We run visitor assistance in exhibition halls and museums, and we build our own kit. What we're missing is an omnidirectional powered wheelchair: one that drives ahead, sideways and on the spot, so people can get right up to a display. The seat should also lift and tip, so they can see over a barrier or get to their feet. It's for indoor floors, with one rider of up to 100 kg steering with the right hand. We'd make about 20 a year.

It has to get through a 700 mm doorway and stand in a lift car 1,200 mm deep. I want at least 3.5 km/h, ramps of 1 in 12, door sills of 10 mm, 40 mm clear under it at rest with the rider aboard, and 5 km on a charge. The seat should rise at least 80 mm within 20 seconds and tip at least 9 degrees either way. Once it's raised, the chair may only creep, at 1 km/h. Allow 1,000 N on the seat and 300 N on the footrest. With the power off it must hold itself on the ramp, but we must also be able to push it by hand. One switch stops everything. Our spare seats take four M6 screws from below on a 200 mm square, so keep to that. Two of us lift it into a van, so aim for 80 kg.

Try to stay under €12,000 a chair, our hours included. We're a small metal workshop with two fitters. There's money for a few simple moulds but no other hard tooling, and our press brake stops at 5 mm.

# The design

## What reaches the floor

My running sum of the parts gives about 85 kg. I size for 192 kg with the rider, which leaves 7 kg for the rollers and skirt still to come: 1,880 N, or 470 N per wheel on average.

- **Ramp:** 1 in 12 takes 156 N. With rolling drag assumed at 4 per cent (75 N), that is 231 N, or 5.9 N m at each of four 203 mm wheels.
- **Sill:** two front wheels at about 530 N each, with a 44 mm lever over a 10 mm edge, need 47 N m between them.
- **Bump:** the spring at full stroke sets the worst wheel load, 1,320 N (worked below).

## Moving sideways inside 700 mm

| Choice | Taken | Rejected, and why |
|---|---|---|
| Sideways motion | Four mecanum wheels, one motor each | Four steered wheels need four steering motors, with gears and drivers, besides the four that drive |
| Floor contact | A sprung arm per wheel | On a rigid frame one wheel lifts at a sill, and a mecanum chair then veers |
| Motor position | Along the chair, through a right-angle gearbox | Across it, a 176 mm motor and a reducer of about 60 mm fill the 237 mm inside each wheel and leave no room for batteries |
| Lift and tip | Two columns, front and rear | A scissor starting at 10° needs 1,200 N / tan 10° = 6.8 kN, and a second drive to tip |

The two motors of a side lie tail to tail under the arm pivots. With both arms hanging they clear each other by 4 mm. Wheelbase is 570 mm and track 554 mm.

## A wheel that stays round

Each wheel has twelve rollers at 45°. Holding rollers at their outer ends would put plate edges where a sill can strike them. I hold each roller inboard instead, on two fingers, with a long barrel between them and a short cone outside each. All three turn on one 6 mm shoulder screw.

The price is a 5 mm gap in the tread at each finger, which may be felt as a tick.

The fingers are bent from two 3 mm star plates. Brake torque is the worst drive load: with gear friction left out, 1 N m × 31.2 = 31 N m at the wheel, 307 N at the floor, and 434 N along a roller's axis. At a finger's 21 mm root, 9 mm from the eye, this bends it to about 125 MPa, and the eye's 18 mm offset adds up to 135 MPa of twist, so the plates are hardened stainless steel. Braking drives the gears backwards, so their friction adds to its load: finger, arm and axle must be reworked with it.

## Arms and springs

A bought shock with a 130 N/mm spring acts 91 mm from the pivot; the wheel acts at 204 mm. That gives 26 N/mm at the wheel, with 33 mm of travel up and 7 mm down from rest. At full bump the spring is 22.8 mm shorter than free: 2,960 N × 96 mm / 214 mm = 1,320 N at the wheel.

The arm is a closed frame of 22 × 2 mm steel tube. The wheel stands 89 mm outboard of it, so the lower tube sees 118 N m of twist (102 MPa). With bending and pull the combined stress is about 200 MPa, against a yield of 355. Braking on the bump adds 307 N sideways × 164 mm, about 50 N m more twist: 146 MPa. At the 3 mm vent underneath this peaks near 4 × 146 = 580 MPa, past yield, so the vent must move beyond the gearbox, to the tube's far end. The arm then needs a sum with braking's sideways bending, and a fatigue test.

The pivot bolt is held on both sides, between the box and a tapered outer plate.

## Drive, brake and pushing by hand

A 150 W, 3,300 rpm motor suits 3.5 km/h through about 31:1. A two-start worm gives 12:1 and turns the corner; a 20/52 spur pair makes it 31.2:1.

| Axis | Needs | Has |
|---|---|---|
| Wheel, ramp | 5.9 N m | 9 N m rated |
| Front wheels, sill | 47 N m together | about 75 N m at peak, the rear pair pushing |
| Front lift column | about 1,470 N level, 1,620 N tipped forward | 2,000 N |

The axle's outer bearing takes 1,320 × 137 / 72 = 2.5 kN at full bump, and 0.4 kN more if the wheel brakes there. The axle's 17 mm step sees 57 N m from the bump, and 307 N × 102 mm = 31 N m from braking's sideways push: 88 N m, or 183 MPa before the notch. The step is drawn sharp; it needs a radius and a fatigue sum.

At a lead angle of 10.8° the worm can be driven backwards, so a spring-applied brake on the motor does the holding: 4 × 307 N against 156 N on the ramp. Releasing the brake alone would leave the pusher turning worm and motor. A lever therefore slides the output gear 9.1 mm off its drive pin. A sensor sees the gear there and bars driving.

## Seat lift

Each column has two 16 mm shafts, plain sleeves and a self-locking 2,000 N actuator. The front one is worst at full lift, where the pins are 512 mm apart: 670 N of the seat load, 467 N from a load on the middle of the footplate and about 100 N of seat, or 1,240 N. Sleeve friction adds about 150 N. With the footrest's load all on the toe it is some 80 N more, which would nearly use up a 1,500 N actuator. With the seat tipped fully forward the side load on the sleeves about doubles: 1,240 + 300 + 80 = 1,620 N, 120 N too much for that size. The 2,000 N one has the same power geared lower, 4.5 mm/s instead of 6, and still rises 80 mm in 18 s. Both columns have it, so that they keep pace; raising the front from full forward tip is to be tested.

The columns lean 10° inwards, so their pins close by 35 mm over the stroke. The front pins run in slots on acetal blocks, with 5 mm spare at each end. Raising one column alone tips the seat.

## Materials and who shapes them

At 20 chairs a year, the rollers repay a mould best: 960 barrels and 1,920 cones. The two seat pads need simple ones too, for their curved foam, and so does the clamp cap, for its wax patterns.

| Pieces | Material | Process and what it asks |
|---|---|---|
| Star plates | Stainless 420, 3 mm | Laser, bend, harden; a relief notch at each bend |
| Rollers | Natural rubber on 6061 cores | Moulded on plain turned cores, with a bonding agent |
| Gear cases, covers | 6061-T6 | Milled |
| Clamp cap | A356 | Investment cast outside, drilled in a jig |
| Axle | 42CrMo4 | Turned, seats ground |
| Worm, lay shaft, gear | 16MnCr5 | Cut, case-hardened, ground |
| Arms, seat frame | S355 tube and plate | Sawn or laser-cut, welded |
| Box | 5052 sheet, 6063 sections | Laser, fold, weld |
| Column brackets | 5052, 5 mm | Folded, at the brake's limit |
| Seat and back brackets | 6061 angle, 10 mm | Sawn, since we can't fold 10 mm |
| Armrests, joystick pod | PA12 | Powder printed, no mould |
| Seat and back pads | Foam on plywood, leather | Foam moulded, boards laser-cut, covers stretched on |

Motors with brakes and encoders, worm wheels, shocks, actuators, bearings and joystick are bought.

## Power, stopping and cables

Two 12.8 V, 20 Ah lithium iron phosphate batteries lie in the box under the seat. They weigh 5 kg together, where lead of the same size weighs 12. Their built-in protection must carry 50 A, like the breaker, and allow two in series. The charger stops at 28 V, short of full, which leaves room for what braking gives back.

One red palm button feeds the contactor's coil and all four brakes, so striking it cuts the drives and lets the brakes close. It latches until it is turned free. Its 40 mm head stands outboard of the joystick, at the rider's right hand, ahead of the armrest, because a small toggle would have to be found with a fingertip.

Motor cables go over the box's edge and down through a slit rubber seal under the lid. The joystick's cables hang in a loop with slack for the lift.

## Building and servicing

Weld and coat the frames first. Build wheels and gearboxes on the bench, clamp each gearbox to its arm, then hang arms, shocks and wheels. Columns, electrics, seat and footrest follow.

A wheel comes off with one end screw. The gearbox cover has two jacking threads. Batteries lift out once seat, lid and strap are off.

## Check against the brief

| Target | Verdict |
|---|---|
| 700 mm doorway | Met: 634 mm |
| 1,200 mm lift car | Met: about 1,060 mm, footplate down |
| 80 kg | Missed: about 85 kg, or 92 with the rollers and skirt below; gearboxes and motors cost the most. For the van the seat, about 11 kg with its armrests, comes off its four screws: 85 − 11 = 74 kg, or 81 with those 7 kg, still over. The footrest must come off too, by its two screws: its steel plate alone weighs 1.7 kg. Whether lifting the chair in parts will do is still to be asked |
| 100 kg rider, 1,000 N and 300 N | To be tested; at full forward tip the front actuator has 2,000 N against 1,620 N, but the arm's vent must move, and finger, arm and axle need the sums named above |
| 3.5 km/h | Met ahead: 4.1 km/h at rated motor speed; backwards and sideways I hold it to 2 km/h, for the reason below |
| Ramp and sill | To be tested; torque suffices on paper |
| 40 mm clear at rest | Met: 49 mm under the gearboxes |
| 80 mm within 20 s | To be tested under full load; at the actuators' rated speed 80 mm takes 18 s, and the whole 98 mm 22 s |
| Tip 9° | To be tested under full load; the geometry gives 10.5°. Forward, the rear column lifts about 1,000 − 630 = 370 N of the seat load; back, the front one lifts less than when level. Raising the seat from full forward tip takes 1,620 N of the front actuator's 2,000 N |
| Get to their feet | Not shown: the folded footplate stands 328 mm wide in front of the seat, between the rider's legs; a trial must show whether it has to swing aside |
| 1 km/h when raised | To be tested; set by the column sensors |
| 5 km | To be tested; 80 per cent of 512 Wh, against 75 N of drag at half efficiency and 31 W for the brakes and contactor, gives about 8 km |
| Hold on the ramp, push by hand | Holding to be tested; pushing means turning four levers, effort to be tested. No brake acts then, so a way to hold the chair when it is pushed on a ramp is to be worked out |
| One stop switch | To be tested |
| Seat screws | Met: M6 on 200 × 200 mm |
| €12,000 | Not costed: parts and our hours must be added up before release; bought drives, folded sheet and printed nylon serve it |

Trade-offs I accept:

- With all four arms at full bump, clearance falls to 39 mm.
- The lift columns under the seat put the middle of the cushion at 530 mm, which is high.

Hazards I don't accept:

- The footplate isn't a step: 100 kg standing on its middle, 240 mm ahead of the front axle, tips the empty chair. Anti-tip rollers on the base must reach out as far as its toe, either side of the rider's feet, at a height to be worked out for ramp, sill and the 40 mm clearance.
- Hands can get under the sinking seat: a folding skirt must keep them out. How it folds over the whole lift and follows the tip is to be worked out.
- Nothing senses obstacles, so the controller holds driving backwards and sideways to 2 km/h; whether that is slow enough is to be tested.

Open points, not yet in the model that follows:

- Release waits for the anti-tip rollers and the skirt, the arm's vent, the axle's radius and a way to hold the chair when it is pushed on a ramp.

design.py (build123d, millimetres) builds the pieces and their assembly, and ends with product, the parts list, where each made piece names the folder of its shop programs. Its other words: bodies: what moves as one, the first standing still; joins: how the copies of a body hold; joints: a tree, each at 0 in the pose drawn; stops: copies that meet at the end of a range; loops: pins that close a linkage; couples: gears, screws, belts and cables; followers: pushed along until they touch; rolls: how it runs on the floor; springs: their two ends; cables: drawn only; order: each copy with the way it comes from, and how far; show: about six seconds of the product at work; along: threaded on before the wire is fixed; bends: pressed aside as the other moves; seat: steadied by a rider; carries: the load of its use; yearly: how many are made in a year; spec: the ratings, loads, sizes and flows of such a product; drives: what moves each axis; tools: tool points with their payload. Part 1 of 5:

FILE: design.py
"""Omnidirectional powered wheelchair: four mecanum wheels on sprung arms, under a seat that lifts and pitches."""

import functools
import math
from collections import defaultdict, namedtuple

from build123d import *


# ---- Wheel
WHEEL_R = 101.6
ROLLERS = 12
ROLLER_ANGLE = 45
ROLLER_PITCH_R = 86.5  # axle to the middle of a roller
FINGER_AT, CONE_TO = 30.5, 48  # along the roller, from its middle
ROLLER_AXLE_D, ROLLER_AXLE_L, FINGER_HOLE, ROLLER_PLAY = 6, 85, 6.1, 0.1  # a ground shoulder screw, on which barrel and cones each turn
CORE_D, CORE_BORE, CONE_RECESS_D = 15, 10, 12.6
ROLLER_BUSH_L, ROLLER_BUSH_FLANGE_D, ROLLER_BUSH_FLANGE = 10, 14, 2
SHIM_BORE, SHIM_D, SHIM_T = 6.06, 12, 0.5  # DIN 988, under the shoulder screw's head: it keeps the cone's core on its bush
BUSH_PROUD = 0.9  # of the tread, which so never rubs a finger
STAR_T, STAR_BEND_R = 3, 4.5
FINGER_ROOT, FINGER_KNEE, FINGER_EYE, FINGER_R = 58, 79, 9, 8
RELIEF_R, RELIEF_SWEEP = 4, 200  # a round notch beside each bend
STAR_ELBOW = (59, 30)  # each arm of the star is as wide as the press brake's die leaves room for
WHEEL_BORE, HUB_CIRCLE_R, TIE_CIRCLE_R = 28.6, 23.8, 34  # 1 1/8 inch bore, 1 7/8 inch bolt circle
SPACER_D = 80
HUB_D, HUB_FLANGE, HUB_SPIGOT_D, HUB_L, AXLE_D = 58, 12, 28.4, 34, 17
BARREL_HALF, CONE_FROM = FINGER_AT - STAR_T / 2 - ROLLER_PLAY, FINGER_AT + STAR_T / 2 + ROLLER_PLAY  # over the bushes' flanges
SHIM_AT = CONE_FROM + ROLLER_BUSH_L + ROLLER_PLAY
SIN45 = math.sin(math.radians(ROLLER_ANGLE))
STAR_BEND_AT = (FINGER_AT - STAR_BEND_R - STAR_T / 2 - FINGER_EYE) * SIN45
WHEEL_HALF = round(STAR_T + STAR_BEND_R + (FINGER_AT + FINGER_EYE - STAR_BEND_R - STAR_T / 2) * SIN45, 1)

# ---- Swing arm: u runs out along the lower tube from the pivot, v out toward the wheel, w up
PIVOT_X, ARM_Y, ARM_DROOP = 81, 188, 5
ARM_RANGE = (-2, 9)
AXLE_U, AXLE_W, WHEEL_V = 210, -62, 89
PIVOT_Z = WHEEL_R + AXLE_U * math.sin(math.radians(ARM_DROOP)) - AXLE_W * math.cos(math.radians(ARM_DROOP))
TUBE_D, TUBE_WALL = 22, 2
POST_U, END_POST_U, GUARD_W, END_POST_FOOT = 113, 280, 82, -18
PLUG_HEAD, PLUG_DEPTH, PLUG_RIBS = 3, 11, (1.5, 4, 6.5, 9)  # of the plugs in the tubes' ends
HORN = 3  # a fishmouth ends this far short of the other tube's axis
BOSS_D, BOSS_BORE, BOSS_L = 28, 20, 67.6
SLEEVE_D, SLEEVE_BORE = 13.95, 10.2
BUSH_BORE, BUSH_L, BUSH_FLANGE_D, BUSH_FLANGE = 14, 14, 26, 3
GUSSET_T, GUSSET_W = 3, 31
FORK_T, FORK_BEND_R, FORK_GAP, FORK_H, FORK_NOSE_R = 3, 3, 24.6, 30, 10
EYE_U, EYE_W = 81, 74
SHOCK_X, SHOCK_Z = 43, 290
SHOCK_D, SHOCK_ROD_D, SHOCK_EYE_D, SHOCK_RING_D, SHOCK_TOP_WIDTH, SHOCK_FOOT_WIDTH = 24, 10, 18, 42, 32, 24.4
SHOCK_LUG_GAP = 32.2  # between triangle plate and lug, for the shock's upper eye
SPRING_D, SPRING_WIRE, SPRING_COILS, SPRING_FROM, SPRING_SEAT = 40, 7, 6.5, 45, 17  # 78 long when free; the ring sets its preload for the rider

# ---- Gearbox: a two-start worm in a throated wheel, then a spur pair whose gear a spring holds on the axle's drive pin
MODULE, BACKLASH = 1.5, 0.15
WORM_STARTS, WORM_PITCH_D, WORM_HALF, WORM_WHEEL_TEETH, WORM_WHEEL_WIDTH, WORM_WHEEL_BORE, WORM_WHEEL_HUB_D = 2, 16, 13, 24, 12, 12, 17.5
WORM_WHEEL_OUTSIDE_R = 20.7
PINION_TEETH, GEAR_TEETH, GEAR_WIDTH = 20, 52, 10
LEAD_ANGLE = math.degrees(math.asin(WORM_STARTS * MODULE / WORM_PITCH_D))
WORM_LEAD = math.pi * WORM_PITCH_D * math.tan(math.radians(LEAD_ANGLE))
WORM_WHEEL_R = WORM_WHEEL_TEETH * MODULE / 2 / math.cos(math.radians(LEAD_ANGLE))
MOTOR_W = -68
LAY_W = MOTOR_W + WORM_PITCH_D / 2 + WORM_WHEEL_R
LAY_U = AXLE_U - math.sqrt(((PINION_TEETH + GEAR_TEETH) * MODULE / 2) ** 2 - (LAY_W - AXLE_W) ** 2)
MESH_ANGLE = math.degrees(math.atan2(LAY_W - AXLE_W, LAY_U - AXLE_U))
RATIO = WORM_WHEEL_TEETH / WORM_STARTS * GEAR_TEETH / PINION_TEETH
CASE_FROM, CASE_TO, CASE_TOP, CASE_INNER, CASE_OUTER, CASE_WALL = 108, 260, -0.5, -44.5, 25, 6.5
CASE_FLANGE, FLANGE_HALF, MOTOR_SCREW_AT, CASE_WAIST = 12, 38, 31.5, -86
CASE_BOSS_D, CASE_BOSS_V = 52, 41
GEAR_ROOM_R, LAY_ROOM_R, GEAR_ROOM_V, LAY_ROOM_V = 43.5, 22.5, -13.5, 9
OUTER_BEARING_V, SEAL_V, SEAL_D, SEAL_WIDTH = 18, 33, 35, 7
WORM_END_U, INPUT_BEARING_U, FAR_BEARING_U, WORM_ROOM_D = 112, 114.6, 176, 22  # the input bearing takes the worm's thrust, 655 N when the brake bites
NEEDLE_BEARING, NEEDLE_D, NEEDLE_COUNT, NEEDLE_CUP_T = (10, 14, 10), 1.5, 18, 0.5  # HK1010
CIRCLIP_GROOVE_D, CIRCLIP_GROOVE = 14.3, 1.1  # DIN 471
COVER_T = 9
COVER_SCREWS = [(128, -12), (128, -76), (196, -10), (250, -14), (252, -100)]
COVER_DOWELS, DOWEL_L, DOWEL_DEPTH = [(146, -10), (146, -78)], 12, 7
COVER_JACKS = [(128, -44), (253, -36)]  # two of the cover's screws, put in here, lift it off its sealant
GEAR_V, GEAR_SEAT_D, GEAR_HUB_D, GEAR_HUB_L = -33.8, 22, 30, 8  # from the gear's inner face, in drive
DOG_SLOTS, DOG_SLOT, DOG_RING_D, DOG_H, DOG_LEAD = 3, 6.4, 40, 6.5, 0.8  # it drops in every sixth of a turn
DRIVE_PIN_D, DRIVE_PIN_L = 6, 40  # m6 in a reamed hole, locked by a set screw from the axle's end
CLUTCH_SPRING_D, CLUTCH_WIRE, CLUTCH_COILS, CLUTCH_FREE, CLUTCH_SEAT_V = 28, 2, 4, 38, 10.5  # 27 N in drive, 48 N in freewheel
LEVER_U, LEVER_THROW, LEVER_D, LEVER_DEPTH, LEVER_PIN_D, LEVER_PIN_L = 230, 4.9, 16, 21, 6, 20
LEVER_PAST, LEVER_GAP = 20, 0.4  # in freewheel the crank is so far past centre that the spring holds it on its stop; in drive it stands clear of the gear
LEVER_REACH = LEVER_THROW * math.cos(math.radians(LEVER_PAST))
LEVER_V = GEAR_V - LEVER_GAP - LEVER_PIN_D / 2 + LEVER_REACH
GEAR_TRAVEL = LEVER_REACH + LEVER_THROW - LEVER_GAP
SENSOR_R, SENSOR_ANGLE, SENSOR_GAP, SENSOR_L = 35, 250, 0.7, 45  # from the axle; it sees the gear's face in freewheel
LEVER_STEM_D, LEVER_STEM_H, HANDLE_Z, KEEPER_Z = 10, 34, 28, -11
STOP_PIN_D, STOP_PIN_L, STOP_PIN_AT, CROSS_PIN_L, CROSS_PIN_Z = 5, 16, 13, 22, 4
FILLER_U, FILLER_V, TOP_SCREWS_U = 165, -34, (137, 187)
TIGHT = 0.01  # a journal is this much over its ball bearing's bore, and is pressed in on the bench; a seat is as much over its outside, and lets it slide
BEARINGS = {"6004": (20, 42, 12, 27), "6903": (17, 30, 7, 21.2), "6002": (15, 32, 9, 20.4), "6900": (10, 22, 6, 13.8), "608": (8, 22, 7, 12.6)}

# ---- Clamp cap and saddle, which hold the gearbox on the arm
CAP_TO, CAP_HALF, CAP_FLANGE, CAP_WALL, CAP_RIB, CAP_GAP = 258, 24.5, 6, 4, 3, 0.5
CAP_SCREWS_U, CAP_SCREW_V, CAP_RIBS_U = (128, 186, 246), 18.5, (137, 178, 194, 238, 255)
SOCKET_H, SOCKET_FLANGE, SOCKET_SCREW_W, SADDLE_H, SADDLE_DEPTH = 50, 6, 42.5, 15, 15

# ---- Motor, measured back from its flange
VOLTS, MOTOR_RPM, MOTOR_PEAK_A = 24, 3300, 16
MOTOR_D, MOTOR_FLANGE, MOTOR_TUBE_END, MOTOR_SHIELD_END, MOTOR_TAIL_END, BRUSH_AT = 76, 8, 116, 142, 176, 130
OUTLET_AT, OUTLET_R = MOTOR_TUBE_END + 4, 44  # where the leads leave the end shield
BRAKE_LEVER_AT, BRAKE_LEVER_R, BRAKE_LEVER_ANGLE = 148.5, 52, 60  # sprung: it frees the brake only while it is held

# ---- Chassis
SIDE_Y, SIDE_T, SIDE_TOP, SIDE_FOOT = 130, 4, 318, 72
SIDE_SHOULDER_X, SIDE_NOSE_X, SIDE_NOSE_Z, SIDE_FOOT_X = 266, 329, 170, 314
LOBE_FROM, LOBE_TO, LOBE_TOP, LOBE_R = -85, 137, 362, 42
TRIANGLE_Y, TRIANGLE_T, TRIANGLE_FOOT_R, TRIANGLE_TOP_R = 204, 4, 18, 13
TOWER_WIDTH, TOWER_H, TOWER_WALL, TOWER_TOP = 50, 100, 3, 300
TUB_T, TUB_BEND_R, TUB_FLOOR, TUB_TOP, TUB_LIP = 3, 4, 76, 314, 24
TUB_HALF = SIDE_Y - SIDE_T
RIB_BOX_DEPTH, RIB_CAP_T, TUB_LID_T, TUB_LID_SCREW_X, TUB_LID_NOTCH = 25, 8, 2, 12, (25, 82)  # ribs behind the towers and the lid between them carry the wheels' overhang
LID_SEAL_T, LID_SEAL_SQUEEZE, LID_SEAL_LAP, LID_SEAL_SLIT = 3, 0.5, 12, 0.5
LID_OVER_LIP, LID_EAR_SCREW_Y, LID_EAR_THREAD = 2, 103, 7  # a screw in each of the lid's four ears presses the seal on the cable bar
LIP_SCREW_IN, LIP_SCREW_Y = 9, 108
HOOD_T, HOOD_HALF, HOOD_BACK, HOOD_FROM, HOOD_TO = 2, 30, -66, 8, 160  # behind each window, from its column
FLOOR_DRAIN_D, FLOOR_DRAINS = 6, [(270, 0), (60, -114), (60, 114)]  # at each end
CABLE_BAR_T, CABLE_BAR_H, CLIP_T, CLIP_WIDTH, CLIP_REACH = 6, 24, 1.2, 10, 8
BATTERY = (77, 181, 167)  # 12.8 V 20 Ah block
TRAY_T, TRAY_LIP, STRAP_WIDTH, STRAP_FOOT, STRAP_SCREW_X, STRAP_SCREW_Y, STRAP_GAP, STRAP_PAD = 2, 20, 50, 26, 95, 14, 4, 6  # the foam pad is squeezed by a third
BOARD_X, BOARD_SIZE, BOARD_HOLES, STANDOFF = 172, (110, 150), (100, 140), 10
HEAT_BAR, HEAT_BAR_X, HEAT_BAR_SCREW_Y, HEAT_PAD_T = (30, 136, 9.5), 20, 15, 0.5  # under a drive board's switches, down to the tub's floor
SUPPLY_PLUG, LIFT_PLUG, BUS_PLUGS = (-44, 0), (46, 0), [(-47, -26), (-47, -46)]  # on a drive board
INHIBIT_PLUG, STOP_PLUG, COIL_PLUG = (-47, 31), (-47, 43), (-47, 56)
MOTOR_PLUG, BRAKE_PLUG = (46, 44), (-16, 66)  # one each side
FUSE_AT, FUSE_PEG, FUSE_PEG_D = (-28.5, 9), 1.2, 2.4  # the blade fuse's holder, and its peg off its middle
CONTACTOR_AT, CONTACTOR_PITCH, CONTACTOR_H, CONTACTOR_L, STUD_PITCH, STUD_H = (-160, -102), 56, 48, 42, 24, 8
BREAKER, BREAKER_STUD_PITCH, BREAKER_PIVOT, BREAKER_TILT = (19, 64, 48), 49, 4, 10  # in the rear wall, across from the charging socket
CHARGE_Y, CHARGE_W, SMALL_FUSES_W, FUSE_HOLDER_L = 104, 150, {"Charge": 116, "Control": 84}, 28  # in the rear wall

# ---- Lift columns: u out from the chair's middle, w up along the shafts
COLUMN_X, COLUMN_Z, COLUMN_LEAN, LIFT = 333, 88, 10, 100
WALL_U, WINDOW_HALF, WINDOW_FROM, WINDOW_TO = -34, 26, 22, 132
GUIDE_D, GUIDE_Y, GUIDE_L = 16, 49, 285
GUIDE_LEAD, ACCESS_D = 1, 11  # a key reaches each shaft's top screw through the crown
BRACKET_T, BRACKET_BEND_R = 5, 7
FOOT_HALF, FOOT_TOE, FOOT_H = 95, 16, 62
FOOT_SCREWS = [(y, w) for y in (-76, 76) for w in (28, 50)]
SUPPORT_HALF, SUPPORT_TOE, SUPPORT_FOOT, SUPPORT_NOTCH = 88, 14, 188, 34
SUPPORT_SCREWS = [(y, w) for y in (-78, 78) for w in (198, 218)]
CHANNEL_WIDTH, CHANNEL_DEPTH, CHANNEL_WALL, CHANNEL_FRONT, CHANNEL_FROM, CHANNEL_TO = 60, 55, 5, 28, 70, 315
BLOCK_L, BLOCK_WIDTH, BLOCK_H, BLOCK_WING, BLOCK_PITCH = 85, 50, 38.5, 32.5, (36, 60)  # the housing of an SC16LUU, with a plain sleeve at each end: 56 N m of tilt presses them with 3 MPa
CROWN_HALF, CROWN_BACK, CROWN_FRONT, CROWN_DROP, CROWN_CORNER = 90, -38, 40, 48, 16
CLEVIS_PIN, CLEVIS_WIDTH, CLEVIS_T, CLEVIS_H, CLEVIS_SLOT, CLEVIS_FLOOR, CLEVIS_SCREW_Y = 23, 49.4, 20, 32, 20.6, 10, 17.5
ACTUATOR_SHUT = 205
KNUCKLE_WIDTH, KNUCKLE_L, KNUCKLE_H, KNUCKLE_PIN = 19.6, 24, 32, 22

# ---- Seat frame, joystick post and pod
RAIL, RAIL_WALL, RAIL_Z, RAIL_Y, RAIL_FROM = 22, 2, 428, 209, -296
CROSS_X, RAIL_HOLE_PITCH, NUT_PLATE_T, BRIDGE_X = (-234, 123), 19, 8, 185
RUNNER_Y, RUNNER_FROM, RUNNER_TO = 75, -292, 290
SEAT_SCREWS_X, SEAT_SCREW_Y, SEAT_TAB_T, SEAT_TAB_HALF = (-110, 90), 100, 4, 15  # M6 on 200 x 200
CRUSH_D, CRUSH_WALL, CRUSH_HOLE = 10, 1.5, 10.2  # a sleeve round each screw that crosses a tube; it goes in through the hidden wall
RUNNER_Z = RAIL_Z + RAIL
SEAT_Z = RUNNER_Z + RAIL / 2
HANGER_T, HANGER_R, HANGER_TRAVEL, HANGER_SLOT = 3, 10, (-40, 5), 12
SLIDE_BLOCK, SEAT_PIN_D, SEAT_PIN_L = (20, 11.8), 8, 30  # the front pins ride in acetal blocks; all four are shoulder screws
BEAM_WIDTH, BEAM_H, BEAM_WALL = 50, 20, 3
ROLLED_CORNER, EXTRUDED_CORNER = 3, 0.6  # of steel and of aluminium box sections
LEFT_RAIL_TO = 142
POST_X, POST_TOP = 274, 668
CONSOLE_T = 5
CONSOLE = [(-84, -12), (-48, -12), (-30, -22), (-30, -88), (12, -88), (12, -16), (46, -16), (46, 48), (-40, 48), (-48, 16), (-84, 16)]
TOGGLE_AT, STOP_AT, LAMP_AT, POD_SCREWS = (-68, 2), (-9, -68), (-12, -32), [(-22, 27), (32, 18)]
POD_Y, STICK_X, POD_WALL, LID_H = 18, 2, 2.5, 12
POD_ROWS = [(0, -36, 50, 52), (12, -39, 58, 62), (28, -41, 76, 70), (46, -42, 110, 74), (64, -42, 140, 76)]  # height, from, to, width
POD_H = POD_ROWS[-1][0]
LID_SCREWS = [(-29, -27), (-29, 27), (122, -22), (122, 22)]
KEYPAD_X, KEYPAD_SIZE, POD_BOARD_X, POD_BOARD_SIZE, POD_BOARD_HOLES, POD_BOARD_DROP = 88, (56, 44), 68, (66, 52), (56, 42), 2
CONDUIT_D, GREY_LEAD_D, TIED_CONDUIT, TIED_LEAD, TIE_Z, TIE_X, TIE_TAIL = 12, 5, (-17, -14), (-13, -22.5), 567, 18, 60  # tied: from the tube's axis
# on a cable bar: the cable's diameter, its y, and the side on which its clip's screw lies
CLIPS = {"right motor": (8, -58, 1), "left motor": (8, 58, -1), "right brake": (5, -72, -1), "left brake": (5, 72, 1), "lift": (5, -34, 1), "conduit": (CONDUIT_D, -8, 1), "stop": (GREY_LEAD_D, 18, 1)}
POD_PLUGS = {"bus": (-16, -21), "lift": (-1, -21), "lamp": (10, -21), "stick": (-28, 0), "keypad": (6, 20)}  # on the pod's board

# ---- Footrest: measured from the upright's top rear edge, forward and up along it
UPRIGHT_X, UPRIGHT_Z, UPRIGHT_WIDTH, UPRIGHT_DEPTH, UPRIGHT_WALL, UPRIGHT_L = 329, 479, 55, 25, 2, 236
UPRIGHT_HOLES, UPRIGHT_HOLE_Y = (-18, -36, -54), 18
STOP_PLATE_T, DRAIN_D = 5, 8  # closes the upright's foot, and takes the thrust of the footplate's ribs
HEAD_PLATE_T, HEAD_PLATE_WIDTH, HEAD_PLATE_H = 10, 60, 82
HINGE_DROP, HINGE_OUT, HINGE_BASE, HINGE_WIDTH, HINGE_H, HINGE_NOSE, HINGE_NOSE_R, HINGE_SCREW_Y = -197, 25, 6, 58, 32, 19, 11, 19
TREAD_T, TREAD_BEND_R, TREAD_BELOW, TREAD_SLOPE, HEEL_H, HEEL_GAP = 3, 3, 23, 6, 24, 33
TREAD_OUTLINE = [(-22, 110), (-16, 110), (114, 150), (202, 150), (242, 109)]  # from the hinge
TREAD_LUG, TREAD_LUG_H, TREAD_PITCH = (24, 4), 1, 30
EAR_T, EAR_R, EAR_TOE, RIB_DEPTH, RIB_L = 3, 9, 44, 20, 190
BUMPER_T, BUMPER_OUT, BUMPER_FROM, BUMPER_WIDTH, BUMPER_SCREW = 20, 14, 146, 32, (202, 104)
FOLD = 106.5

# ---- Seat: leather over moulded foam on plywood, between loop armrests
# x, half width, underside, top of the bolsters, top of the middle
CUSHION_ROWS = [(-196, 170, 476, 518, 516), (-190, 196, 464, 526, 524), (-170, 220, 456, 535, 531), (-120, 233, 455, 555, 534), (-50, 238, 455, 566, 531), (30, 239, 455, 568, 530),
                (110, 238, 455, 562, 533), (180, 230, 455, 551, 537), (235, 212, 455, 540, 536), (270, 190, 459, 531, 530), (290, 168, 469, 521, 521), (299, 148, 483, 508, 508)]
# z, half width, rear face, front of the bolsters, front of the middle
BACK_ROWS = [(528, 196, -244, -198, -204), (537, 218, -251, -176, -186), (566, 231, -254, -150, -168), (630, 236, -256, -138, -162), (710, 236, -269, -146, -182), (790, 230, -287, -166, -208),
             (870, 220, -305, -188, -228), (950, 208, -319, -208, -242), (1020, 196, -325, -220, -244), (1070, 186, -323, -220, -222), (1115, 174, -315, -216, -208), (1152, 158, -304, -218, -212),
             (1179, 135, -291, -226, -222), (1194, 107, -279, -237, -235), (1200, 76, -268, -248, -247)]
SEAM_R, SEAM_DEPTH, SEAM_END_DEPTH, SEAM_STEP, SEAT_SEAMS_Z, BACK_SEAMS_X = 4, 2.5, 0.4, 16, 600, -100
SEAT_SEAMS = [[(0, 278), (84, 276), (140, 260), (188, 196), (210, 80), (208, -60), (184, -168)], [(0, 138), (70, 128), (125, 96), (144, 20), (145, -80), (138, -176)], [(0, -40), (80, -42), (138, -50)]]
BACK_SEAMS = [[(0, 1056), (62, 1046), (110, 1010), (130, 920), (138, 820), (144, 700), (142, 560)], [(0, 772), (70, 782), (130, 818)], [(0, 622), (70, 623), (136, 626)],
              [(0, 1178), (74, 1170), (128, 1130), (160, 1040), (188, 880), (204, 720), (202, 570)], [(114, 1016), (133, 1028), (153, 1042)]]
SEAT_NOSE_SEAMS, SEAT_NOSE_X = [[(146, 520), (154, 502), (148, 482)]], 400  # y, z
SEAT_FLANK_SEAMS = [[(70, 545), (152, 518), (189, 485)]]  # x, z
BACK_FLANK_SEAMS = [[(-228, 1050), (-256, 1066), (-290, 1086)], [(-296, 1060), (-268, 990), (-226, 884), (-192, 764), (-180, 690)]]
WIDEST = 0.48  # of a pad's depth, from behind
LEATHER_T, PLYWOOD_T, BACK_HEM_Z = 1, 12, 535
BACK_FOOT_X, BACK_FOOT_Z, BACK_LEAN, BACK_BOARD_L, BACK_BOARD_WAIST, BACK_BOARD_HALF, BACK_BOARD_TOP_HALF = -227, 546, 7, 550, 200, 194, 140
LUG_Y, LUG_T, LUG_FOOT, LUG_SCREW, LUG_EDGE, LUG_STAGGER = 208, 10, 50, 38, 12, 14  # the armrests' brackets
LOOP_BOSS_D, LOOP_BOSS_L, LOOP_SLEEVE_D, LOOP_GRIP, PAD_GRIP = 22, 30, 13, 43, 10  # each bolt clamps a stepped metal sleeve, which spans the foam; the nylon sits on its neck
TEE_NUT_H, TEE_NUT_FLANGE, TEE_NUT_T, TEE_NUT_BARREL = 12, 19, 1.3, 7.7  # M6 x 12
ARMREST_Y, ARMREST_HUB, ARMREST_HUB_R, ARMREST_HUB_Y = 240, (46, 519), 34, 278
SEAT_SIDE_SCREWS, BACK_SIDE_SCREWS = [ARMREST_HUB, (-85, 508)], [(-200, 564), (-200, 642)]
# across the band: outer point, inner point, inner face, outer face
LOOP_ROWS = [((46, 490), (46, 544), 241, 263), ((-30, 485), (-30, 543), 241, 263), ((-105, 490), (-95, 545), 241, 264), ((-170, 513), (-140, 551), 241, 264), ((-214, 556), (-163, 570), 241, 264),
             ((-229, 607), (-168, 603), 241, 264), ((-211, 660), (-152, 641), 242, 266), ((-158, 709), (-112, 677), 247, 273), ((-80, 752), (-50, 713), 253, 282), ((10, 778), (22, 736), 255, 285),
             ((90, 778), (88, 740), 255, 285), ((150, 764), (138, 730), 255, 285)]
STRUT_ROWS = [((76, 530), (34, 534), 244, 272), ((84, 580), (48, 588), 246, 273), ((102, 640), (72, 652), 249, 276), ((130, 690), (100, 700), 252, 280), ((162, 724), (116, 734), 254, 283), ((200, 752), (108, 772), 256, 284)]
PAD_Y, PAD_FROM, PAD_TO, PAD_HALF, PAD_H, PAD_TRAY_T = 270, -108, 220, 35, 26, 7
PAD_ARC_X, PAD_ARC_TOP, PAD_ARC_R, PAD_SCREWS_X = 22, 774, 520, (-30, 168)
LOOP_LIE = 26  # the loop is drawn turned by this, as it lies in the printer

# ---- Standard fasteners: pitch, cap head and its height, hexagon, lock nut's metal and whole height
METRIC = {3: (0.5, 5.5, 3, 5.5, 2.4, 4), 4: (0.7, 7, 4, 7, 3.2, 5), 5: (0.8, 8.5, 5, 8, 4.7, 6.2), 6: (1, 10, 6, 10, 5.2, 7), 8: (1.25, 13, 8, 13, 6.8, 9.2), 10: (1.5, 16, 10, 16, 8.4, 11.4)}
WASHERS = {6: (6.4, 12, 1.6), 8: (8.4, 16, 1.6), 10: (10.5, 20, 2)}  # ISO 7089
LARGE_WASHER = (6.4, 18, 1.6)  # ISO 7093
FLANGE_NUT = (9.8, 11.8, 1, 7.1)  # DIN 6926 M5: bearing face, flange and its rim, whole height
SHOULDER_SCREWS = {6: (5, 8, 10, 4.5), 8: (6, 11, 13, 5.5)}  # by the shoulder: thread and its length, head and its height
SEAT_PIN_RELIEF, SEAT_PIN_NECK, SEAT_PIN_NECK_D = 2, 2.6, 4.58  # ISO 7379
CLINCH = {5: (6.4, 8.7, 2), 6: (8.7, 11, 4)}  # self-clinching nuts: hole, body and its height
LEAD_IN = 0.4  # chamfer at the mouth of each reamed or bored hole
PIN_HOLE = {8: 8.3, 10: 10.3}  # laser-cut, for a bolt that is a pivot
CLEAR = {3: 3.4, 4: 4.5, 5: 5.5, 6: 6.6, 8: 8.5, 10: 10.5}

ON = (Align.CENTER, Align.CENTER, Align.MIN)
UNDER = (Align.CENTER, Align.CENTER, Align.MAX)
X, Y, Z = Vector(1, 0, 0), Vector(0, 1, 0), Vector(0, 0, 1)
Drilled = namedtuple("Drilled", "at along d depth tap tap_depth pitch ream", defaults=(0, 0, 0, False))


def polar(r, degrees):
    return r * math.cos(math.radians(degrees)), r * math.sin(math.radians(degrees))


def facing(at, z_dir, x_dir=None):
    """A place at a point, with its z along z_dir."""
    z_dir = Vector(z_dir).normalized()
    return Plane(at, x_dir=x_dir or (X if abs(z_dir.X) < 0.5 else Y), z_dir=z_dir).location


def tapped(at, along, size, depth, through=False, fine=0):
    pitch = fine or METRIC[size][0]
    return Drilled(at, along, round(size - pitch + 0.001, 1), depth if through else depth + 3 * pitch, size, depth, pitch)


def bores(at, along, steps):
    """Holes in line, each from the floor of the one before: (diameter, depth), with True after a bearing's seat."""
    holes = []
    for d, depth, *seat in steps:
        holes.append(Drilled(Vector(at) + along * sum(hole.depth for hole in holes), along, d, depth, ream=bool(seat)))
    return holes


def drill(holes):
    """Cuts these holes in the part that is being built."""
    for hole in holes:
        with Locations(facing(hole.at, hole.along)):
            Cylinder(hole.d / 2, hole.depth, align=ON, mode=Mode.SUBTRACT)
            if hole.tap:
                Cylinder(hole.tap / 2, hole.tap_depth, align=ON, mode=Mode.SUBTRACT)
            if hole.ream:
                Cone(hole.d / 2 + LEAD_IN, hole.d / 2 - LEAD_IN, 2 * LEAD_IN, align=ON, mode=Mode.SUBTRACT)


def outline(points, plane=Plane.XY):
    """A sketch through corners (x, y) or (x, y, radius)."""
    with BuildSketch() as sketch:
        with BuildLine():
            Polyline(*[p[:2] for p in points], close=True)
        make_face()
        for x, y, radius in (p for p in points if len(p) > 2):
            fillet(sketch.vertices().sort_by_distance((x, y, 0))[0], radius)
    face = sketch.face()
    return plane * (face if face.normal_at().Z > 0 else -face)


def turned(points):
    """The half section (radius, z) of a piece that is turned about z."""
    return outline(points, Plane.XZ)


def belt(circles):
    """Corners of the outline drawn tight round circles (x, y, radius), given anticlockwise."""
    lines = []
    for (ax, ay, ar), (bx, by, br) in zip(circles, circles[1:] + circles[:1]):
        normal = math.atan2(by - ay, bx - ax) - math.acos((ar - br) / math.hypot(bx - ax, by - ay))
        lines.append([(x + r * math.cos(normal), y + r * math.sin(normal)) for x, y, r in ((ax, ay, ar), (bx, by, br))])
    with BuildSketch() as sketch:
        add(outline([p for line in lines for p in line]))
        for x, y, r in circles:
            with Locations((x, y)):
                Circle(r)
    return sketch.sketch


def folded(points, thickness, radius):
    """The edge of a bent sheet whose outside runs through these corners, with the metal on its left."""
    ways = [(Vector(b) - Vector(a)).normalized() for a, b in zip(points, points[1:])]
    near, far = [], []
    for point, a, b in zip(points, ways[:1] + ways, ways + ways[-1:]):
        inside = Vector(point) + Z.cross(a + b) * (thickness / (1 + a.dot(b)))
        turn = a.cross(b).Z
        radii = [(), ()] if abs(turn) < 1e-6 else [(radius + thickness,), (radius,)][:: 1 if turn > 0 else -1]
        near.append((*point, *radii[0]))
        far.append((inside.X, inside.Y, *radii[1]))
    return outline(near + far[::-1])


def box_section(width, height, wall, corner):
    with BuildSketch() as sketch:
        RectangleRounded(width, height, corner)
        RectangleRounded(width - 2 * wall, height - 2 * wall, max(corner - wall, 0.2), mode=Mode.SUBTRACT)
    return sketch.sketch


def involute(teeth, helix=0):
    """The section of a 20 degree gear, with a tooth on +x."""
    slant = math.cos(math.radians(helix))
    pitch_r, pressure = teeth * MODULE / 2 / slant, math.atan(math.tan(math.radians(20)) / slant)
    base_r, root_r, tip_r = pitch_r * math.cos(pressure), pitch_r - 1.25 * MODULE, pitch_r + MODULE
    start = max(base_r, root_r)

    def half(r):
        roll = math.acos(min(base_r / r, 1))
        return math.degrees(math.pi / 2 / teeth - BACKLASH / 2 / pitch_r + math.tan(pressure) - pressure - math.tan(roll) + roll)

    flank = [(root_r, half(start)), (pitch_r - 0.2 * MODULE, half(pitch_r - 0.2 * MODULE)), (tip_r, half(tip_r))]
    with BuildSketch() as sketch:
        with BuildLine():
            for k in range(teeth):
                rise, fall, following = ([polar(r, 360 * n / teeth + side * a) for r, a in flank] for n, side in ((k, -1), (k, 1), (k + 1, -1)))
                ThreePointArc(*rise)
                RadiusArc(rise[-1], fall[-1], -tip_r)
                ThreePointArc(*fall[::-1])
                RadiusArc(fall[0], following[0], -root_r)
        make_face()
    return sketch.face()


# ================================================================ Standard parts
def make_cap_screw(size, length):
    _, head, high, *_ = METRIC[size]
    with BuildPart() as screw:
        revolve(turned([(0, -length), (size / 2 - 0.4, -length), (size / 2, 0.4 - length), (size / 2, 0), (head / 2, 0), (head / 2, 0.9 * high), (0.45 * head, high), (0, high)]), Axis.Z)
        with BuildSketch(Plane.XY.offset(high)):
            RegularPolygon(0.4 * size, 6, major_radius=False)
        extrude(amount=-0.55 * high, mode=Mode.SUBTRACT)
    return screw.part


def make_set_screw(size, length):
    with BuildPart() as screw:
        Cylinder(size / 2, length, align=UNDER)
        chamfer(screw.edges().group_by(Axis.Z)[0], 0.12 * size)
        with BuildSketch():
            RegularPolygon(size / 4, 6, major_radius=False)
        extrude(amount=-0.39 * length, mode=Mode.SUBTRACT)
    return screw.part


def make_button_screw(size, length):
    head, high = (10.5 if size == 6 else 1.9 * size), 0.55 * size
    with BuildPart() as screw:
        revolve(turned([(0, -length), (size / 2 - 0.4, -length), (size / 2, 0.4 - length), (size / 2, 0), (head / 2, 0), (head / 2, 0.15 * high), (0.38 * head, 0.7 * high), (0.21 * head, high), (0, high)]), Axis.Z)
        with BuildSketch(Plane.XY.offset(high)):
            RegularPolygon(0.31 * size, 6, major_radius=False)
        extrude(amount=-0.6 * high, mode=Mode.SUBTRACT)
    return screw.part


def make_countersunk_screw(size, length):
    with BuildPart() as screw:
        revolve(turned([(0, -length), (size / 2 - 0.4, -length), (size / 2, 0.4 - length), (size / 2, -0.62 * size), (1.12 * size, 0), (0, 0)]), Axis.Z)
        with BuildSketch():
            RegularPolygon(0.31 * size, 6, major_radius=False)
        extrude(amount=-0.44 * size, mode=Mode.SUBTRACT)
    return screw.part


def make_hexagon_bolt(size, length):
    with BuildPart() as bolt:
        with BuildSketch():
            RegularPolygon(METRIC[size][3] / 2, 6, major_radius=False)
        extrude(amount=0.64 * size)
        revolve(turned([(0, -length), (size / 2 - 0.6, -length), (size / 2, 0.6 - length), (size / 2, 0), (0, 0)]), Axis.Z)
    return bolt.part


def make_tapping_screw(length):
    with BuildPart() as screw:
        revolve(turned([(0, -length), (0.3, -length), (1.45, 2.3 - length), (1.45, 0), (2.75, 0), (2.75, 1.4), (1.8, 2.4), (0, 2.4)]), Axis.Z)
    return screw.part


def make_lock_nut(size):
    flats, metal, high = METRIC[size][3:]
    with BuildPart() as nut:
        with BuildSketch():
            RegularPolygon(flats / 2, 6, major_radius=False)
        extrude(amount=metal)
        with Locations((0, 0, metal)):
            Cone(0.47 * flats, 0.4 * flats, high - metal, align=ON)
        Cylinder(size / 2, high, align=ON, mode=Mode.SUBTRACT)
    return nut.part


def make_flange_nut(size):
    (face, flange, rim, high), flats, metal = FLANGE_NUT, *METRIC[size][3:5]
    with BuildPart() as nut:
        revolve(turned([(0, 0), (face / 2, 0), (flange / 2, 0.3 * rim), (flange / 2, rim), (0.47 * flats, 2 * rim), (0.47 * flats, metal), (0.4 * flats, high), (0, high)]), Axis.Z)
        with BuildSketch():
            RegularPolygon(flats / 2, 6, major_radius=False)
        extrude(amount=metal)
        Cylinder(size / 2, high, align=ON, mode=Mode.SUBTRACT)
    return nut.part


def make_ring(bore, outside, high):
    with BuildPart() as ring:
        Cylinder(outside / 2, high, align=ON)
        Cylinder(bore / 2, high, align=ON, mode=Mode.SUBTRACT)
    return ring.part


def make_inner_ring(name):
    bore, _, width, shoulder = BEARINGS[name]
    return make_ring(bore, shoulder, width)


def make_outer_ring(name):
    _, outside, width, shoulder = BEARINGS[name]
    land = (outside - BEARINGS[name][3] + BEARINGS[name][0]) / 2
    with BuildPart() as ring:
        revolve(turned([(land, 0), (outside / 2, 0), (outside / 2, width), (land, width), (land, width - 0.3), (shoulder / 2 + 0.02, width - 0.3), (shoulder / 2 + 0.02, 0.3), (land, 0.3)]), Axis.Z)
    return ring.part


def make_dowel(d, length):
    with BuildPart() as pin:
        Cylinder(d / 2, length, align=ON)
        chamfer(pin.edges().filter_by(GeomType.CIRCLE), 0.1 * d)
    return pin.part


def make_spring_pin(d, length):
    """As it sits, squeezed to its hole."""
    with BuildPart() as pin:
        add(make_dowel(d, length))
        Cylinder(d / 4, length, align=ON, mode=Mode.SUBTRACT)
    return pin.part


def make_washer(size):
    return make_ring(*WASHERS[size])


def make_key(width, length):
    with BuildPart() as key:
        with BuildSketch():
            SlotOverall(length, width)
        extrude(amount=width)
    return key.part


def make_o_ring():
    with BuildPart() as ring:
        Torus(7.25, 0.75)
    return ring.part


def make_shaft_seal():
    with BuildPart() as seal:
        revolve(turned([(11, 0), (SEAL_D / 2, 0), (SEAL_D / 2, SEAL_WIDTH), (16, SEAL_WIDTH), (16, 1.8), (12.6, 1.8), (12.6, 6), (10.8, 6), (10, 4.6), (11, 2)]), Axis.Z)
    return seal.part


def flanged_bush(bore, outside, length, flange_d, flange):
    with BuildPart() as bush:
        Cylinder(flange_d / 2, flange, align=ON)
        Cylinder(outside / 2, length - flange, align=UNDER)
        Cylinder(bore / 2, 2 * length, mode=Mode.SUBTRACT)
    return bush.part


def make_pivot_bush():
    return flanged_bush(BUSH_BORE, BOSS_BORE, BUSH_L, BUSH_FLANGE_D, BUSH_FLANGE)


def make_roller_bush():
    return flanged_bush(ROLLER_AXLE_D, CORE_BORE, ROLLER_BUSH_L, ROLLER_BUSH_FLANGE_D, ROLLER_BUSH_FLANGE)


def make_seat_bush():
    return flanged_bush(8.04, 10, 7.5, 15, 1)


def make_roller_screw():
    """Its shoulder ends on z = 0."""
    size, thread_l, head, high = SHOULDER_SCREWS[ROLLER_AXLE_D]
    r, top = ROLLER_AXLE_D / 2 - 0.02, ROLLER_AXLE_L + high
    with BuildPart() as screw:
        revolve(turned([(0, -thread_l), (size / 2 - 0.4, -thread_l), (size / 2, 0.4 - thread_l), (size / 2, 0), (r, 0), (r, ROLLER_AXLE_L), (head / 2, ROLLER_AXLE_L), (head / 2, top - 0.4), (head / 2 - 0.4, top), (0, top)]), Axis.Z)
        with BuildSketch(Plane.XY.offset(top)):
            RegularPolygon(ROLLER_AXLE_D / 4, 6, major_radius=False)
        extrude(amount=-0.6 * high, mode=Mode.SUBTRACT)
    return screw.part


def make_seat_pin():
    """ISO 7379; its shoulder ends on z = 0."""
    size, thread_l, head, high = SHOULDER_SCREWS[SEAT_PIN_D]
    with BuildPart() as screw:
        with Locations((0, 0, SEAT_PIN_L)):
            Cylinder(head / 2, high, align=ON)
            chamfer(screw.edges().group_by(Axis.Z)[-1], 0.04 * head)
            Cylinder(0.47 * SEAT_PIN_D, SEAT_PIN_RELIEF, align=UNDER)
        with BuildSketch(Plane.XY.offset(SEAT_PIN_L + high)):
            RegularPolygon(SEAT_PIN_D / 4, 6, major_radius=False)
        extrude(amount=-0.6 * high, mode=Mode.SUBTRACT)
        Cylinder(SEAT_PIN_D / 2, SEAT_PIN_L - SEAT_PIN_RELIEF, align=ON)
        chamfer(screw.edges().group_by(Axis.Z)[0], 0.03 * SEAT_PIN_D)
        Cylinder(SEAT_PIN_NECK_D / 2, SEAT_PIN_NECK, align=UNDER)
        with Locations((0, 0, -SEAT_PIN_NECK)):
            Cylinder(size / 2, thread_l - SEAT_PIN_NECK, align=UNDER)
        chamfer(screw.edges().group_by(Axis.Z)[0], 0.6 * METRIC[size][0])
    return screw.part


def make_clinch_nut(size):
    hole, body, high = CLINCH[size]
    with BuildPart() as nut:
        Cylinder(body / 2, high, align=ON)
        Cylinder(hole / 2, 0.9, align=UNDER)
        Cylinder(size / 2, 2 * high, mode=Mode.SUBTRACT)
    return nut.part


def make_circlip():
    """DIN 471, 15 x 1."""
    r = CIRCLIP_GROOVE_D / 2
    with BuildPart() as clip:
        with BuildSketch():
            with Locations((0, 0.45)):
                Circle(r + 1.75)
            with Locations((0, -r)):
                Rectangle(10, r)
            Circle(r + 3.6, mode=Mode.INTERSECT)
            Circle(r, mode=Mode.SUBTRACT)
            Rectangle(3.3, 2 * r, align=(Align.CENTER, Align.MAX), mode=Mode.SUBTRACT)
            with Locations((-3.35, -8.4), (3.35, -8.4)):
                Circle(0.85, mode=Mode.SUBTRACT)
        extrude(amount=1)
    return clip.part


def make_needle_cup():
    bore, outside, width = NEEDLE_BEARING
    with BuildPart() as cup:
        Cylinder(outside / 2, width)
        fillet(cup.edges().filter_by(GeomType.CIRCLE), 0.8 * NEEDLE_CUP_T)  # drawn and rolled over
        Cylinder(outside / 2 - NEEDLE_CUP_T, width - 2 * NEEDLE_CUP_T, mode=Mode.SUBTRACT)
        Cylinder(bore / 2 + 0.2 * NEEDLE_D, width, mode=Mode.SUBTRACT)  # the lips keep the cage in
    return Pos(0, 0, width / 2) * cup.part


def make_needle_cage():
    bore, _, width = NEEDLE_BEARING
    middle, room = (bore + NEEDLE_D) / 2, width - 2 * NEEDLE_CUP_T
    with BuildPart() as cage:
        Cylinder(middle + 0.25 * NEEDLE_D, room - 0.2)
        Cylinder(middle - 0.2 * NEEDLE_D, room, mode=Mode.SUBTRACT)
        with PolarLocations(middle, NEEDLE_COUNT):
            Cylinder(NEEDLE_D / 2 - 0.01, room - 0.4 * NEEDLE_D - 0.6)
    return Pos(0, 0, width / 2) * cage.part


def make_threaded_rod(size, length):
    with BuildPart() as rod:
        Cylinder(size / 2, length, align=UNDER)
    return rod.part


def make_standoff():
    with BuildPart() as standoff:
        with BuildSketch():
            RegularPolygon(2.75, 6, major_radius=False, rotation=30)
            Circle(1.5, mode=Mode.SUBTRACT)
        extrude(amount=STANDOFF)
    return standoff.part


# ================================================================ Mecanum wheel
def tread_point(degrees):
    """(radius, length) of the roller's tread where it meets the floor, so many degrees of the wheel from its middle."""
    a = math.radians(degrees)
    return math.hypot(SIN45 * math.tan(a), 1) * (WHEEL_R * math.cos(a) - ROLLER_PITCH_R), SIN45 * (ROLLER_PITCH_R * math.tan(a) + WHEEL_R * math.sin(a))


def tread_radius(length):
    (crown, _), (radius, far) = tread_point(0), tread_point(18)
    arc = (far**2 + (crown - radius) ** 2) / (2 * (crown - radius))
    return crown - arc + math.sqrt(arc**2 - length**2)


def tread(low, high, bore, origin=0):
    """Its origin lies so far from the roller's middle; bore: its corners, from the high end back."""
    with BuildPart() as roller:
        with BuildSketch(Plane.XZ):
            with BuildLine():
                crown = ThreePointArc(*[(tread_radius(origin + z), z) for z in (low, (low + high) / 2, high)])
                Polyline(crown @ 1, *bore, (CORE_D / 2, low), crown @ 0)
            make_face()
        revolve(axis=Axis.Z)
        fillet([e for e in roller.edges().filter_by(GeomType.CIRCLE) if CORE_D / 2 + 1 < e.radius < WHEEL_R / 2], 1)
    return roller.part


BARREL_CORE = [(CORE_D / 2, ROLLER_BUSH_FLANGE - BARREL_HALF), (CORE_D / 2, BARREL_HALF - ROLLER_BUSH_FLANGE)]
CONE_AT, CONE_CORE = CONE_FROM + ROLLER_BUSH_FLANGE, [(CORE_D / 2, 0), (CORE_D / 2, ROLLER_BUSH_L - ROLLER_BUSH_FLANGE)]


def make_roller_barrel():
    end = BARREL_HALF - BUSH_PROUD
    return tread(-end, end, [(CORE_D / 2, end)])


def make_roller_cone():
    floor, tip = CONE_CORE[1][1], CONE_TO - CONE_AT
    return tread(BUSH_PROUD - ROLLER_BUSH_FLANGE, tip, [(CONE_RECESS_D / 2, tip), (CONE_RECESS_D / 2, floor), (CORE_D / 2, floor)], CONE_AT)


def bored(profile, bore, lead=0):
    r, low, high = bore / 2, profile[0][1], profile[-1][1]
    return turned([(r + lead, low), *profile, (r + lead, high), *[(r, high - lead), (r, low + lead)] * bool(lead)])


def make_barrel_core():
    with BuildPart() as core:
        revolve(bored(BARREL_CORE, CORE_BORE, LEAD_IN), Axis.Z)
    return core.part


def make_cone_core():
    with BuildPart() as core:
        revolve(bored(CONE_CORE, CORE_BORE, LEAD_IN), Axis.Z)
    return core.part


FINGER_PLANE = Plane((0, STAR_BEND_AT + (STAR_BEND_R + STAR_T) * SIN45, (STAR_BEND_R + STAR_T) * (1 - SIN45)), x_dir=X, z_dir=(0, -1, 1))


def star_web():
    """The flat middle of a star plate, up to the twelve bends."""
    notch = [Vector(FINGER_ROOT - RELIEF_R, STAR_BEND_AT) + polar(RELIEF_R, -RELIEF_SWEEP * share) for share in (0, 0.5, 1)]
    corners = [(FINGER_KNEE, STAR_BEND_AT), *notch, STAR_ELBOW]
    with BuildSketch() as web:
        with BuildLine():
            for k in range(ROLLERS):
                knee, root, floor, foot, elbow = (Vector(corner).rotate(Axis.Z, k * 360 / ROLLERS) for corner in corners)
                Line(knee, root)
                ThreePointArc(root, floor, foot)
                FilletPolyline(foot, elbow, knee.rotate(Axis.Z, 360 / ROLLERS), radius=FINGER_R)
        make_face()
        Circle(WHEEL_BORE / 2, mode=Mode.SUBTRACT)
        with PolarLocations(HUB_CIRCLE_R, 6):
            Circle(CLEAR[5] / 2, mode=Mode.SUBTRACT)
        with PolarLocations(TIE_CIRCLE_R, 6, start_angle=30):
            Circle(CLEAR[4] / 2, mode=Mode.SUBTRACT)
    return web.face()


def star_finger():
    """A finger beyond its bend, laid flat."""
    reach, step = math.hypot(ROLLER_PITCH_R - FINGER_ROOT, FINGER_EYE), FINGER_EYE - FINGER_R
    root, knee = Vector(FINGER_ROOT, 0), Vector(FINGER_KNEE, 0)
    edge = root + polar(math.sqrt(reach**2 - FINGER_R**2), math.degrees(math.asin(FINGER_EYE / reach) + math.asin(FINGER_R / reach)))
    with BuildSketch() as finger:
        with BuildLine():
            Polyline(edge, root, knee)
            RadiusArc(knee, knee + (step, step), step)
            Line(knee + (step, step), (ROLLER_PITCH_R, step))
            ThreePointArc((ROLLER_PITCH_R, step), (ROLLER_PITCH_R + FINGER_R, FINGER_EYE), edge)
        make_face()
    return finger.face()


def star_holes(hand):
    middle = FINGER_PLANE.from_local_coords((ROLLER_PITCH_R, FINGER_EYE, 0))
    flip = lambda p, k: Vector(p.X, hand * p.Y, p.Z).rotate(Axis.Z, k * 360 / ROLLERS)
    return [Drilled(flip(middle, k), flip(FINGER_PLANE.z_dir, k), FINGER_HOLE, STAR_T, ream=True) for k in range(ROLLERS)]


def make_star_plate(hand):
    with BuildPart() as finger:
        with BuildSketch(Plane.XZ.offset(-STAR_BEND_AT)):
            with Locations((FINGER_ROOT, 0)):
                Rectangle(FINGER_KNEE - FINGER_ROOT, STAR_T, align=(Align.MIN, Align.MIN))
        revolve(axis=Axis((0, STAR_BEND_AT, STAR_T + STAR_BEND_R), X), revolution_arc=ROLLER_ANGLE)
        extrude(FINGER_PLANE * star_finger(), STAR_T, dir=FINGER_PLANE.z_dir)
    with BuildPart() as plate:
        extrude(star_web(), STAR_T, dir=Z)
        with PolarLocations(0, ROLLERS):
            add(finger.part)
        if hand < 0:
            mirror(about=Plane.XZ, mode=Mode.REPLACE)
        drill(star_holes(hand))
    return plate.part


def make_star_plate_a():
    return make_star_plate(1)


def make_star_plate_b():
    return make_star_plate(-1)


SPACER_L = 2 * (WHEEL_HALF - STAR_T)
SPACER_HOLES = [Drilled((*polar(r, start + 60 * k), SPACER_L), -Z, CLEAR[size], SPACER_L) for r, start, size in ((HUB_CIRCLE_R, 0, 5), (TIE_CIRCLE_R, 30, 4)) for k in range(6)]
SPACER = [(SPACER_D / 2 - 1, 0), (SPACER_D / 2, 1), (SPACER_D / 2, SPACER_L - 1), (SPACER_D / 2 - 1, SPACER_L)]


def make_wheel_spacer():
    with BuildPart() as spacer:
        revolve(bored(SPACER, WHEEL_BORE), Axis.Z)
        drill(SPACER_HOLES)
    return spacer.part


HUB = [(HUB_D / 2 - 0.5, 0), (HUB_D / 2, 0.5), (HUB_D / 2, HUB_FLANGE), (HUB_SPIGOT_D / 2, HUB_FLANGE), (HUB_SPIGOT_D / 2, HUB_L - 1), (HUB_SPIGOT_D / 2 - 1, HUB_L)]
HUB_HOLES = [tapped((*polar(HUB_CIRCLE_R, 60 * k), 0), Z, 5, HUB_FLANGE, through=True) for k in range(6)]
KEYWAYS = {4: (2.5, 1.8), 5: (3, 2.3)}  # DIN 6885: depth in the shaft and in the hub


def hub_keyway(width, bore, low, high):
    with Locations((0, 0, low)):
        Box(bore / 2 + KEYWAYS[width][1], width, high - low, align=(Align.MIN, Align.CENTER, Align.MIN), mode=Mode.SUBTRACT)


def make_wheel_hub():
    with BuildPart() as hub:
        revolve(bored(HUB, AXLE_D, LEAD_IN), Axis.Z)
        hub_keyway(5, AXLE_D, 0, HUB_L)
        drill(HUB_HOLES)
    return hub.part

# ================================================================ Gearbox
def seat_of(bearing, play=0):
    _, outside, width, _ = BEARINGS[bearing]
    return outside + TIGHT, width + play, True


CASE_R = GEAR_ROOM_R + CASE_WALL
CASE_SIDE = [(CASE_FROM, CASE_TOP), (CASE_FROM, MOTOR_W - FLANGE_HALF), (CASE_FROM + CASE_FLANGE, MOTOR_W - FLANGE_HALF), (CASE_FROM + CASE_FLANGE, CASE_WAIST, 9), (LAY_U - 2, CASE_WAIST, 9),
             (AXLE_U - 24, AXLE_W - CASE_R, 30), (CASE_TO, AXLE_W - CASE_R, 16), (CASE_TO, CASE_TOP)]
GEAR_ROOM = [(LAY_U, LAY_W, LAY_ROOM_R), (AXLE_U, AXLE_W, GEAR_ROOM_R)]
CASE_BORES = bores((LAY_U, GEAR_ROOM_V, LAY_W), Y, [(2 * LAY_ROOM_R - 1, LAY_ROOM_V - GEAR_ROOM_V), seat_of("6900", 0.1), (18, 0.9)])
CASE_BORES += bores((AXLE_U, OUTER_BEARING_V, AXLE_W), Y, [seat_of("6004"), (31, 4)])
SEAL_BORE = Drilled((AXLE_U, CASE_BOSS_V, AXLE_W), -Y, SEAL_D, CASE_BOSS_V - SEAL_V, ream=True)
WORM_COLLAR_U = INPUT_BEARING_U + BEARINGS["6002"][2]
WORM_BORES = bores((CASE_FROM, 0, MOTOR_W), X, [seat_of("6002", INPUT_BEARING_U - CASE_FROM), (WORM_ROOM_D, FAR_BEARING_U - WORM_COLLAR_U), (NEEDLE_BEARING[1] - 2 * TIGHT, NEEDLE_BEARING[2] + 5, True)])
SENSOR_U, SENSOR_W = (a + b for a, b in zip((AXLE_U, AXLE_W), polar(SENSOR_R, SENSOR_ANGLE)))
SENSOR_V, SENSOR_HOLE = GEAR_V + GEAR_WIDTH + GEAR_TRAVEL + SENSOR_GAP, tapped((SENSOR_U, CASE_OUTER, SENSOR_W), -Y, 8, CASE_OUTER - OUTER_BEARING_V, through=True, fine=1)
CASE_COVER_HOLES = [tapped((u, CASE_INNER, w), Y, 4, 8.5) for u, w in COVER_SCREWS] + [Drilled((u, CASE_INNER, w), Y, 4, DOWEL_DEPTH, ream=True) for u, w in COVER_DOWELS]
CASE_MOTOR_HOLES = [tapped((CASE_FROM, v, MOTOR_W + w), X, 5, CASE_FLANGE, through=not v < 0 < w) for v in (-MOTOR_SCREW_AT, MOTOR_SCREW_AT) for w in (-MOTOR_SCREW_AT, MOTOR_SCREW_AT)]
STOP_PINS = [(LEVER_U + side * STOP_PIN_AT, LEVER_V + STOP_PIN_D) for side in (-1, 1)]
CASE_TOP_HOLES = [tapped((u, v, CASE_TOP), -Z, 5, 11) for u in CAP_SCREWS_U for v in (-CAP_SCREW_V, CAP_SCREW_V)] + [Drilled((LEVER_U, LEVER_V, CASE_TOP), -Z, LEVER_D, 30, ream=True), tapped((FILLER_U, FILLER_V, CASE_TOP), -Z, 10, 22, through=True, fine=1)]
CASE_TOP_HOLES += [Drilled((u, v, CASE_TOP), -Z, STOP_PIN_D, STOP_PIN_L / 2, ream=True) for u, v in STOP_PINS]
CASE_TOP_HOLES += [tapped((u, FILLER_V, CASE_TOP), -Z, 5, 11) for u in TOP_SCREWS_U]
KEEPER_AT = (CASE_TO, LEVER_V, CASE_TOP + KEEPER_Z)
CASE_END_HOLES = [Drilled(KEEPER_AT, -X, CLEAR[4], 12), Drilled(KEEPER_AT, -X, 3.3, CASE_TO - LEVER_U, 4, 25, METRIC[4][0])]


def across(v):
    """The plane of the arm's side view at v."""
    return Plane.XZ.offset(-v)


def grease_room():
    """Round the axle, beyond the worm's far bearing."""
    with BuildSketch() as room:
        with Locations((AXLE_U, AXLE_W)):
            Circle(GEAR_ROOM_R - 1)
        split(bisect_by=Plane.YZ.offset(FAR_BEARING_U + NEEDLE_BEARING[2] + 1.5))
        fillet(room.vertices().group_by(Axis.X)[0], 10)
    return room.sketch


def make_gear_case(hand):
    with BuildPart() as case:
        extrude(outline(CASE_SIDE, across(CASE_INNER)), CASE_OUTER - CASE_INNER, dir=Y)
        with Locations((CASE_FROM, CASE_OUTER, MOTOR_W - FLANGE_HALF)):  # the motor's flange
            Box(CASE_FLANGE, FLANGE_HALF - CASE_OUTER, CASE_TOP - MOTOR_W + FLANGE_HALF, align=Align.MIN)
        with Locations(facing((AXLE_U, CASE_OUTER, AXLE_W), Y)):
            Cylinder(CASE_BOSS_D / 2, CASE_BOSS_V - CASE_OUTER, align=ON)
        extrude(across(CASE_INNER) * belt(GEAR_ROOM), GEAR_ROOM_V - CASE_INNER, dir=Y, mode=Mode.SUBTRACT)
        extrude(across(GEAR_ROOM_V) * grease_room(), OUTER_BEARING_V - GEAR_ROOM_V, dir=Y, mode=Mode.SUBTRACT)
        drill([*CASE_BORES, SEAL_BORE, SENSOR_HOLE, *WORM_BORES])
        drill([Drilled((CASE_FROM, 0, 0), X, TUBE_D, CASE_TO - CASE_FROM)])  # the arm's seat
        drill(CASE_COVER_HOLES + CASE_MOTOR_HOLES + CASE_TOP_HOLES + CASE_END_HOLES)
        if hand < 0:
            mirror(about=Plane.XZ, mode=Mode.REPLACE)
    return case.part


def make_gear_case_a():
    return make_gear_case(-1)


def make_gear_case_b():
    return make_gear_case(1)


COVER_SIDE = [(CASE_FROM + CASE_FLANGE, CASE_TOP - 2, 6), *CASE_SIDE[3:-1], (CASE_TO, CASE_TOP - 2, 6)]
COVER_BORES = bores((AXLE_U, CASE_INNER, AXLE_W), -Y, [seat_of("6903", 0.1), (25, 0.5)]) + bores((LAY_U, CASE_INNER, LAY_W), -Y, [seat_of("6900", 0.1), (18, 0.9)])
COVER_DOWEL_HOLES = [Drilled((u, CASE_INNER, w), -Y, 4.02, DOWEL_L - DOWEL_DEPTH + 0.5, ream=True) for u, w in COVER_DOWELS]
COVER_JACK_HOLES = [tapped((u, CASE_INNER, w), -Y, 4, COVER_T, through=True) for u, w in COVER_JACKS]


def make_gear_cover(hand):
    back = CASE_INNER - COVER_T
    with BuildPart() as cover:
        extrude(outline(COVER_SIDE, across(back)), COVER_T, dir=Y)
        drill(COVER_BORES + COVER_DOWEL_HOLES + COVER_JACK_HOLES)
        with Locations(*[facing((u, back, w), -Y) for u, w in COVER_SCREWS]):
            CounterSinkHole(CLEAR[4] / 2, 4.5, COVER_T, 90)
        if hand < 0:
            mirror(about=Plane.XZ, mode=Mode.REPLACE)
    return cover.part


def make_gear_cover_a():
    return make_gear_cover(-1)


def make_gear_cover_b():
    return make_gear_cover(1)


def stepped(steps, lead=0.5):
    """A shaft's profile from (diameter, from, to), with a chamfer at each end."""
    points = [(d / 2, z) for d, low, high in steps for z in (low, high)]
    (r0, z0), (r1, z1) = points[0], points[-1]
    return [(r0 - lead, z0), (r0, z0 + lead), *points[1:-1], (r1, z1 - lead), (r1 - lead, z1)]


def shaft_keyway(width, length, d, z):
    with Locations(facing((d / 2 - KEYWAYS[width][0], 0, z), X, Z)):
        add(make_key(width, length), mode=Mode.SUBTRACT)


HUB_V = WHEEL_V - WHEEL_HALF - HUB_FLANGE
AXLE_END = HUB_V + HUB_L - 0.6
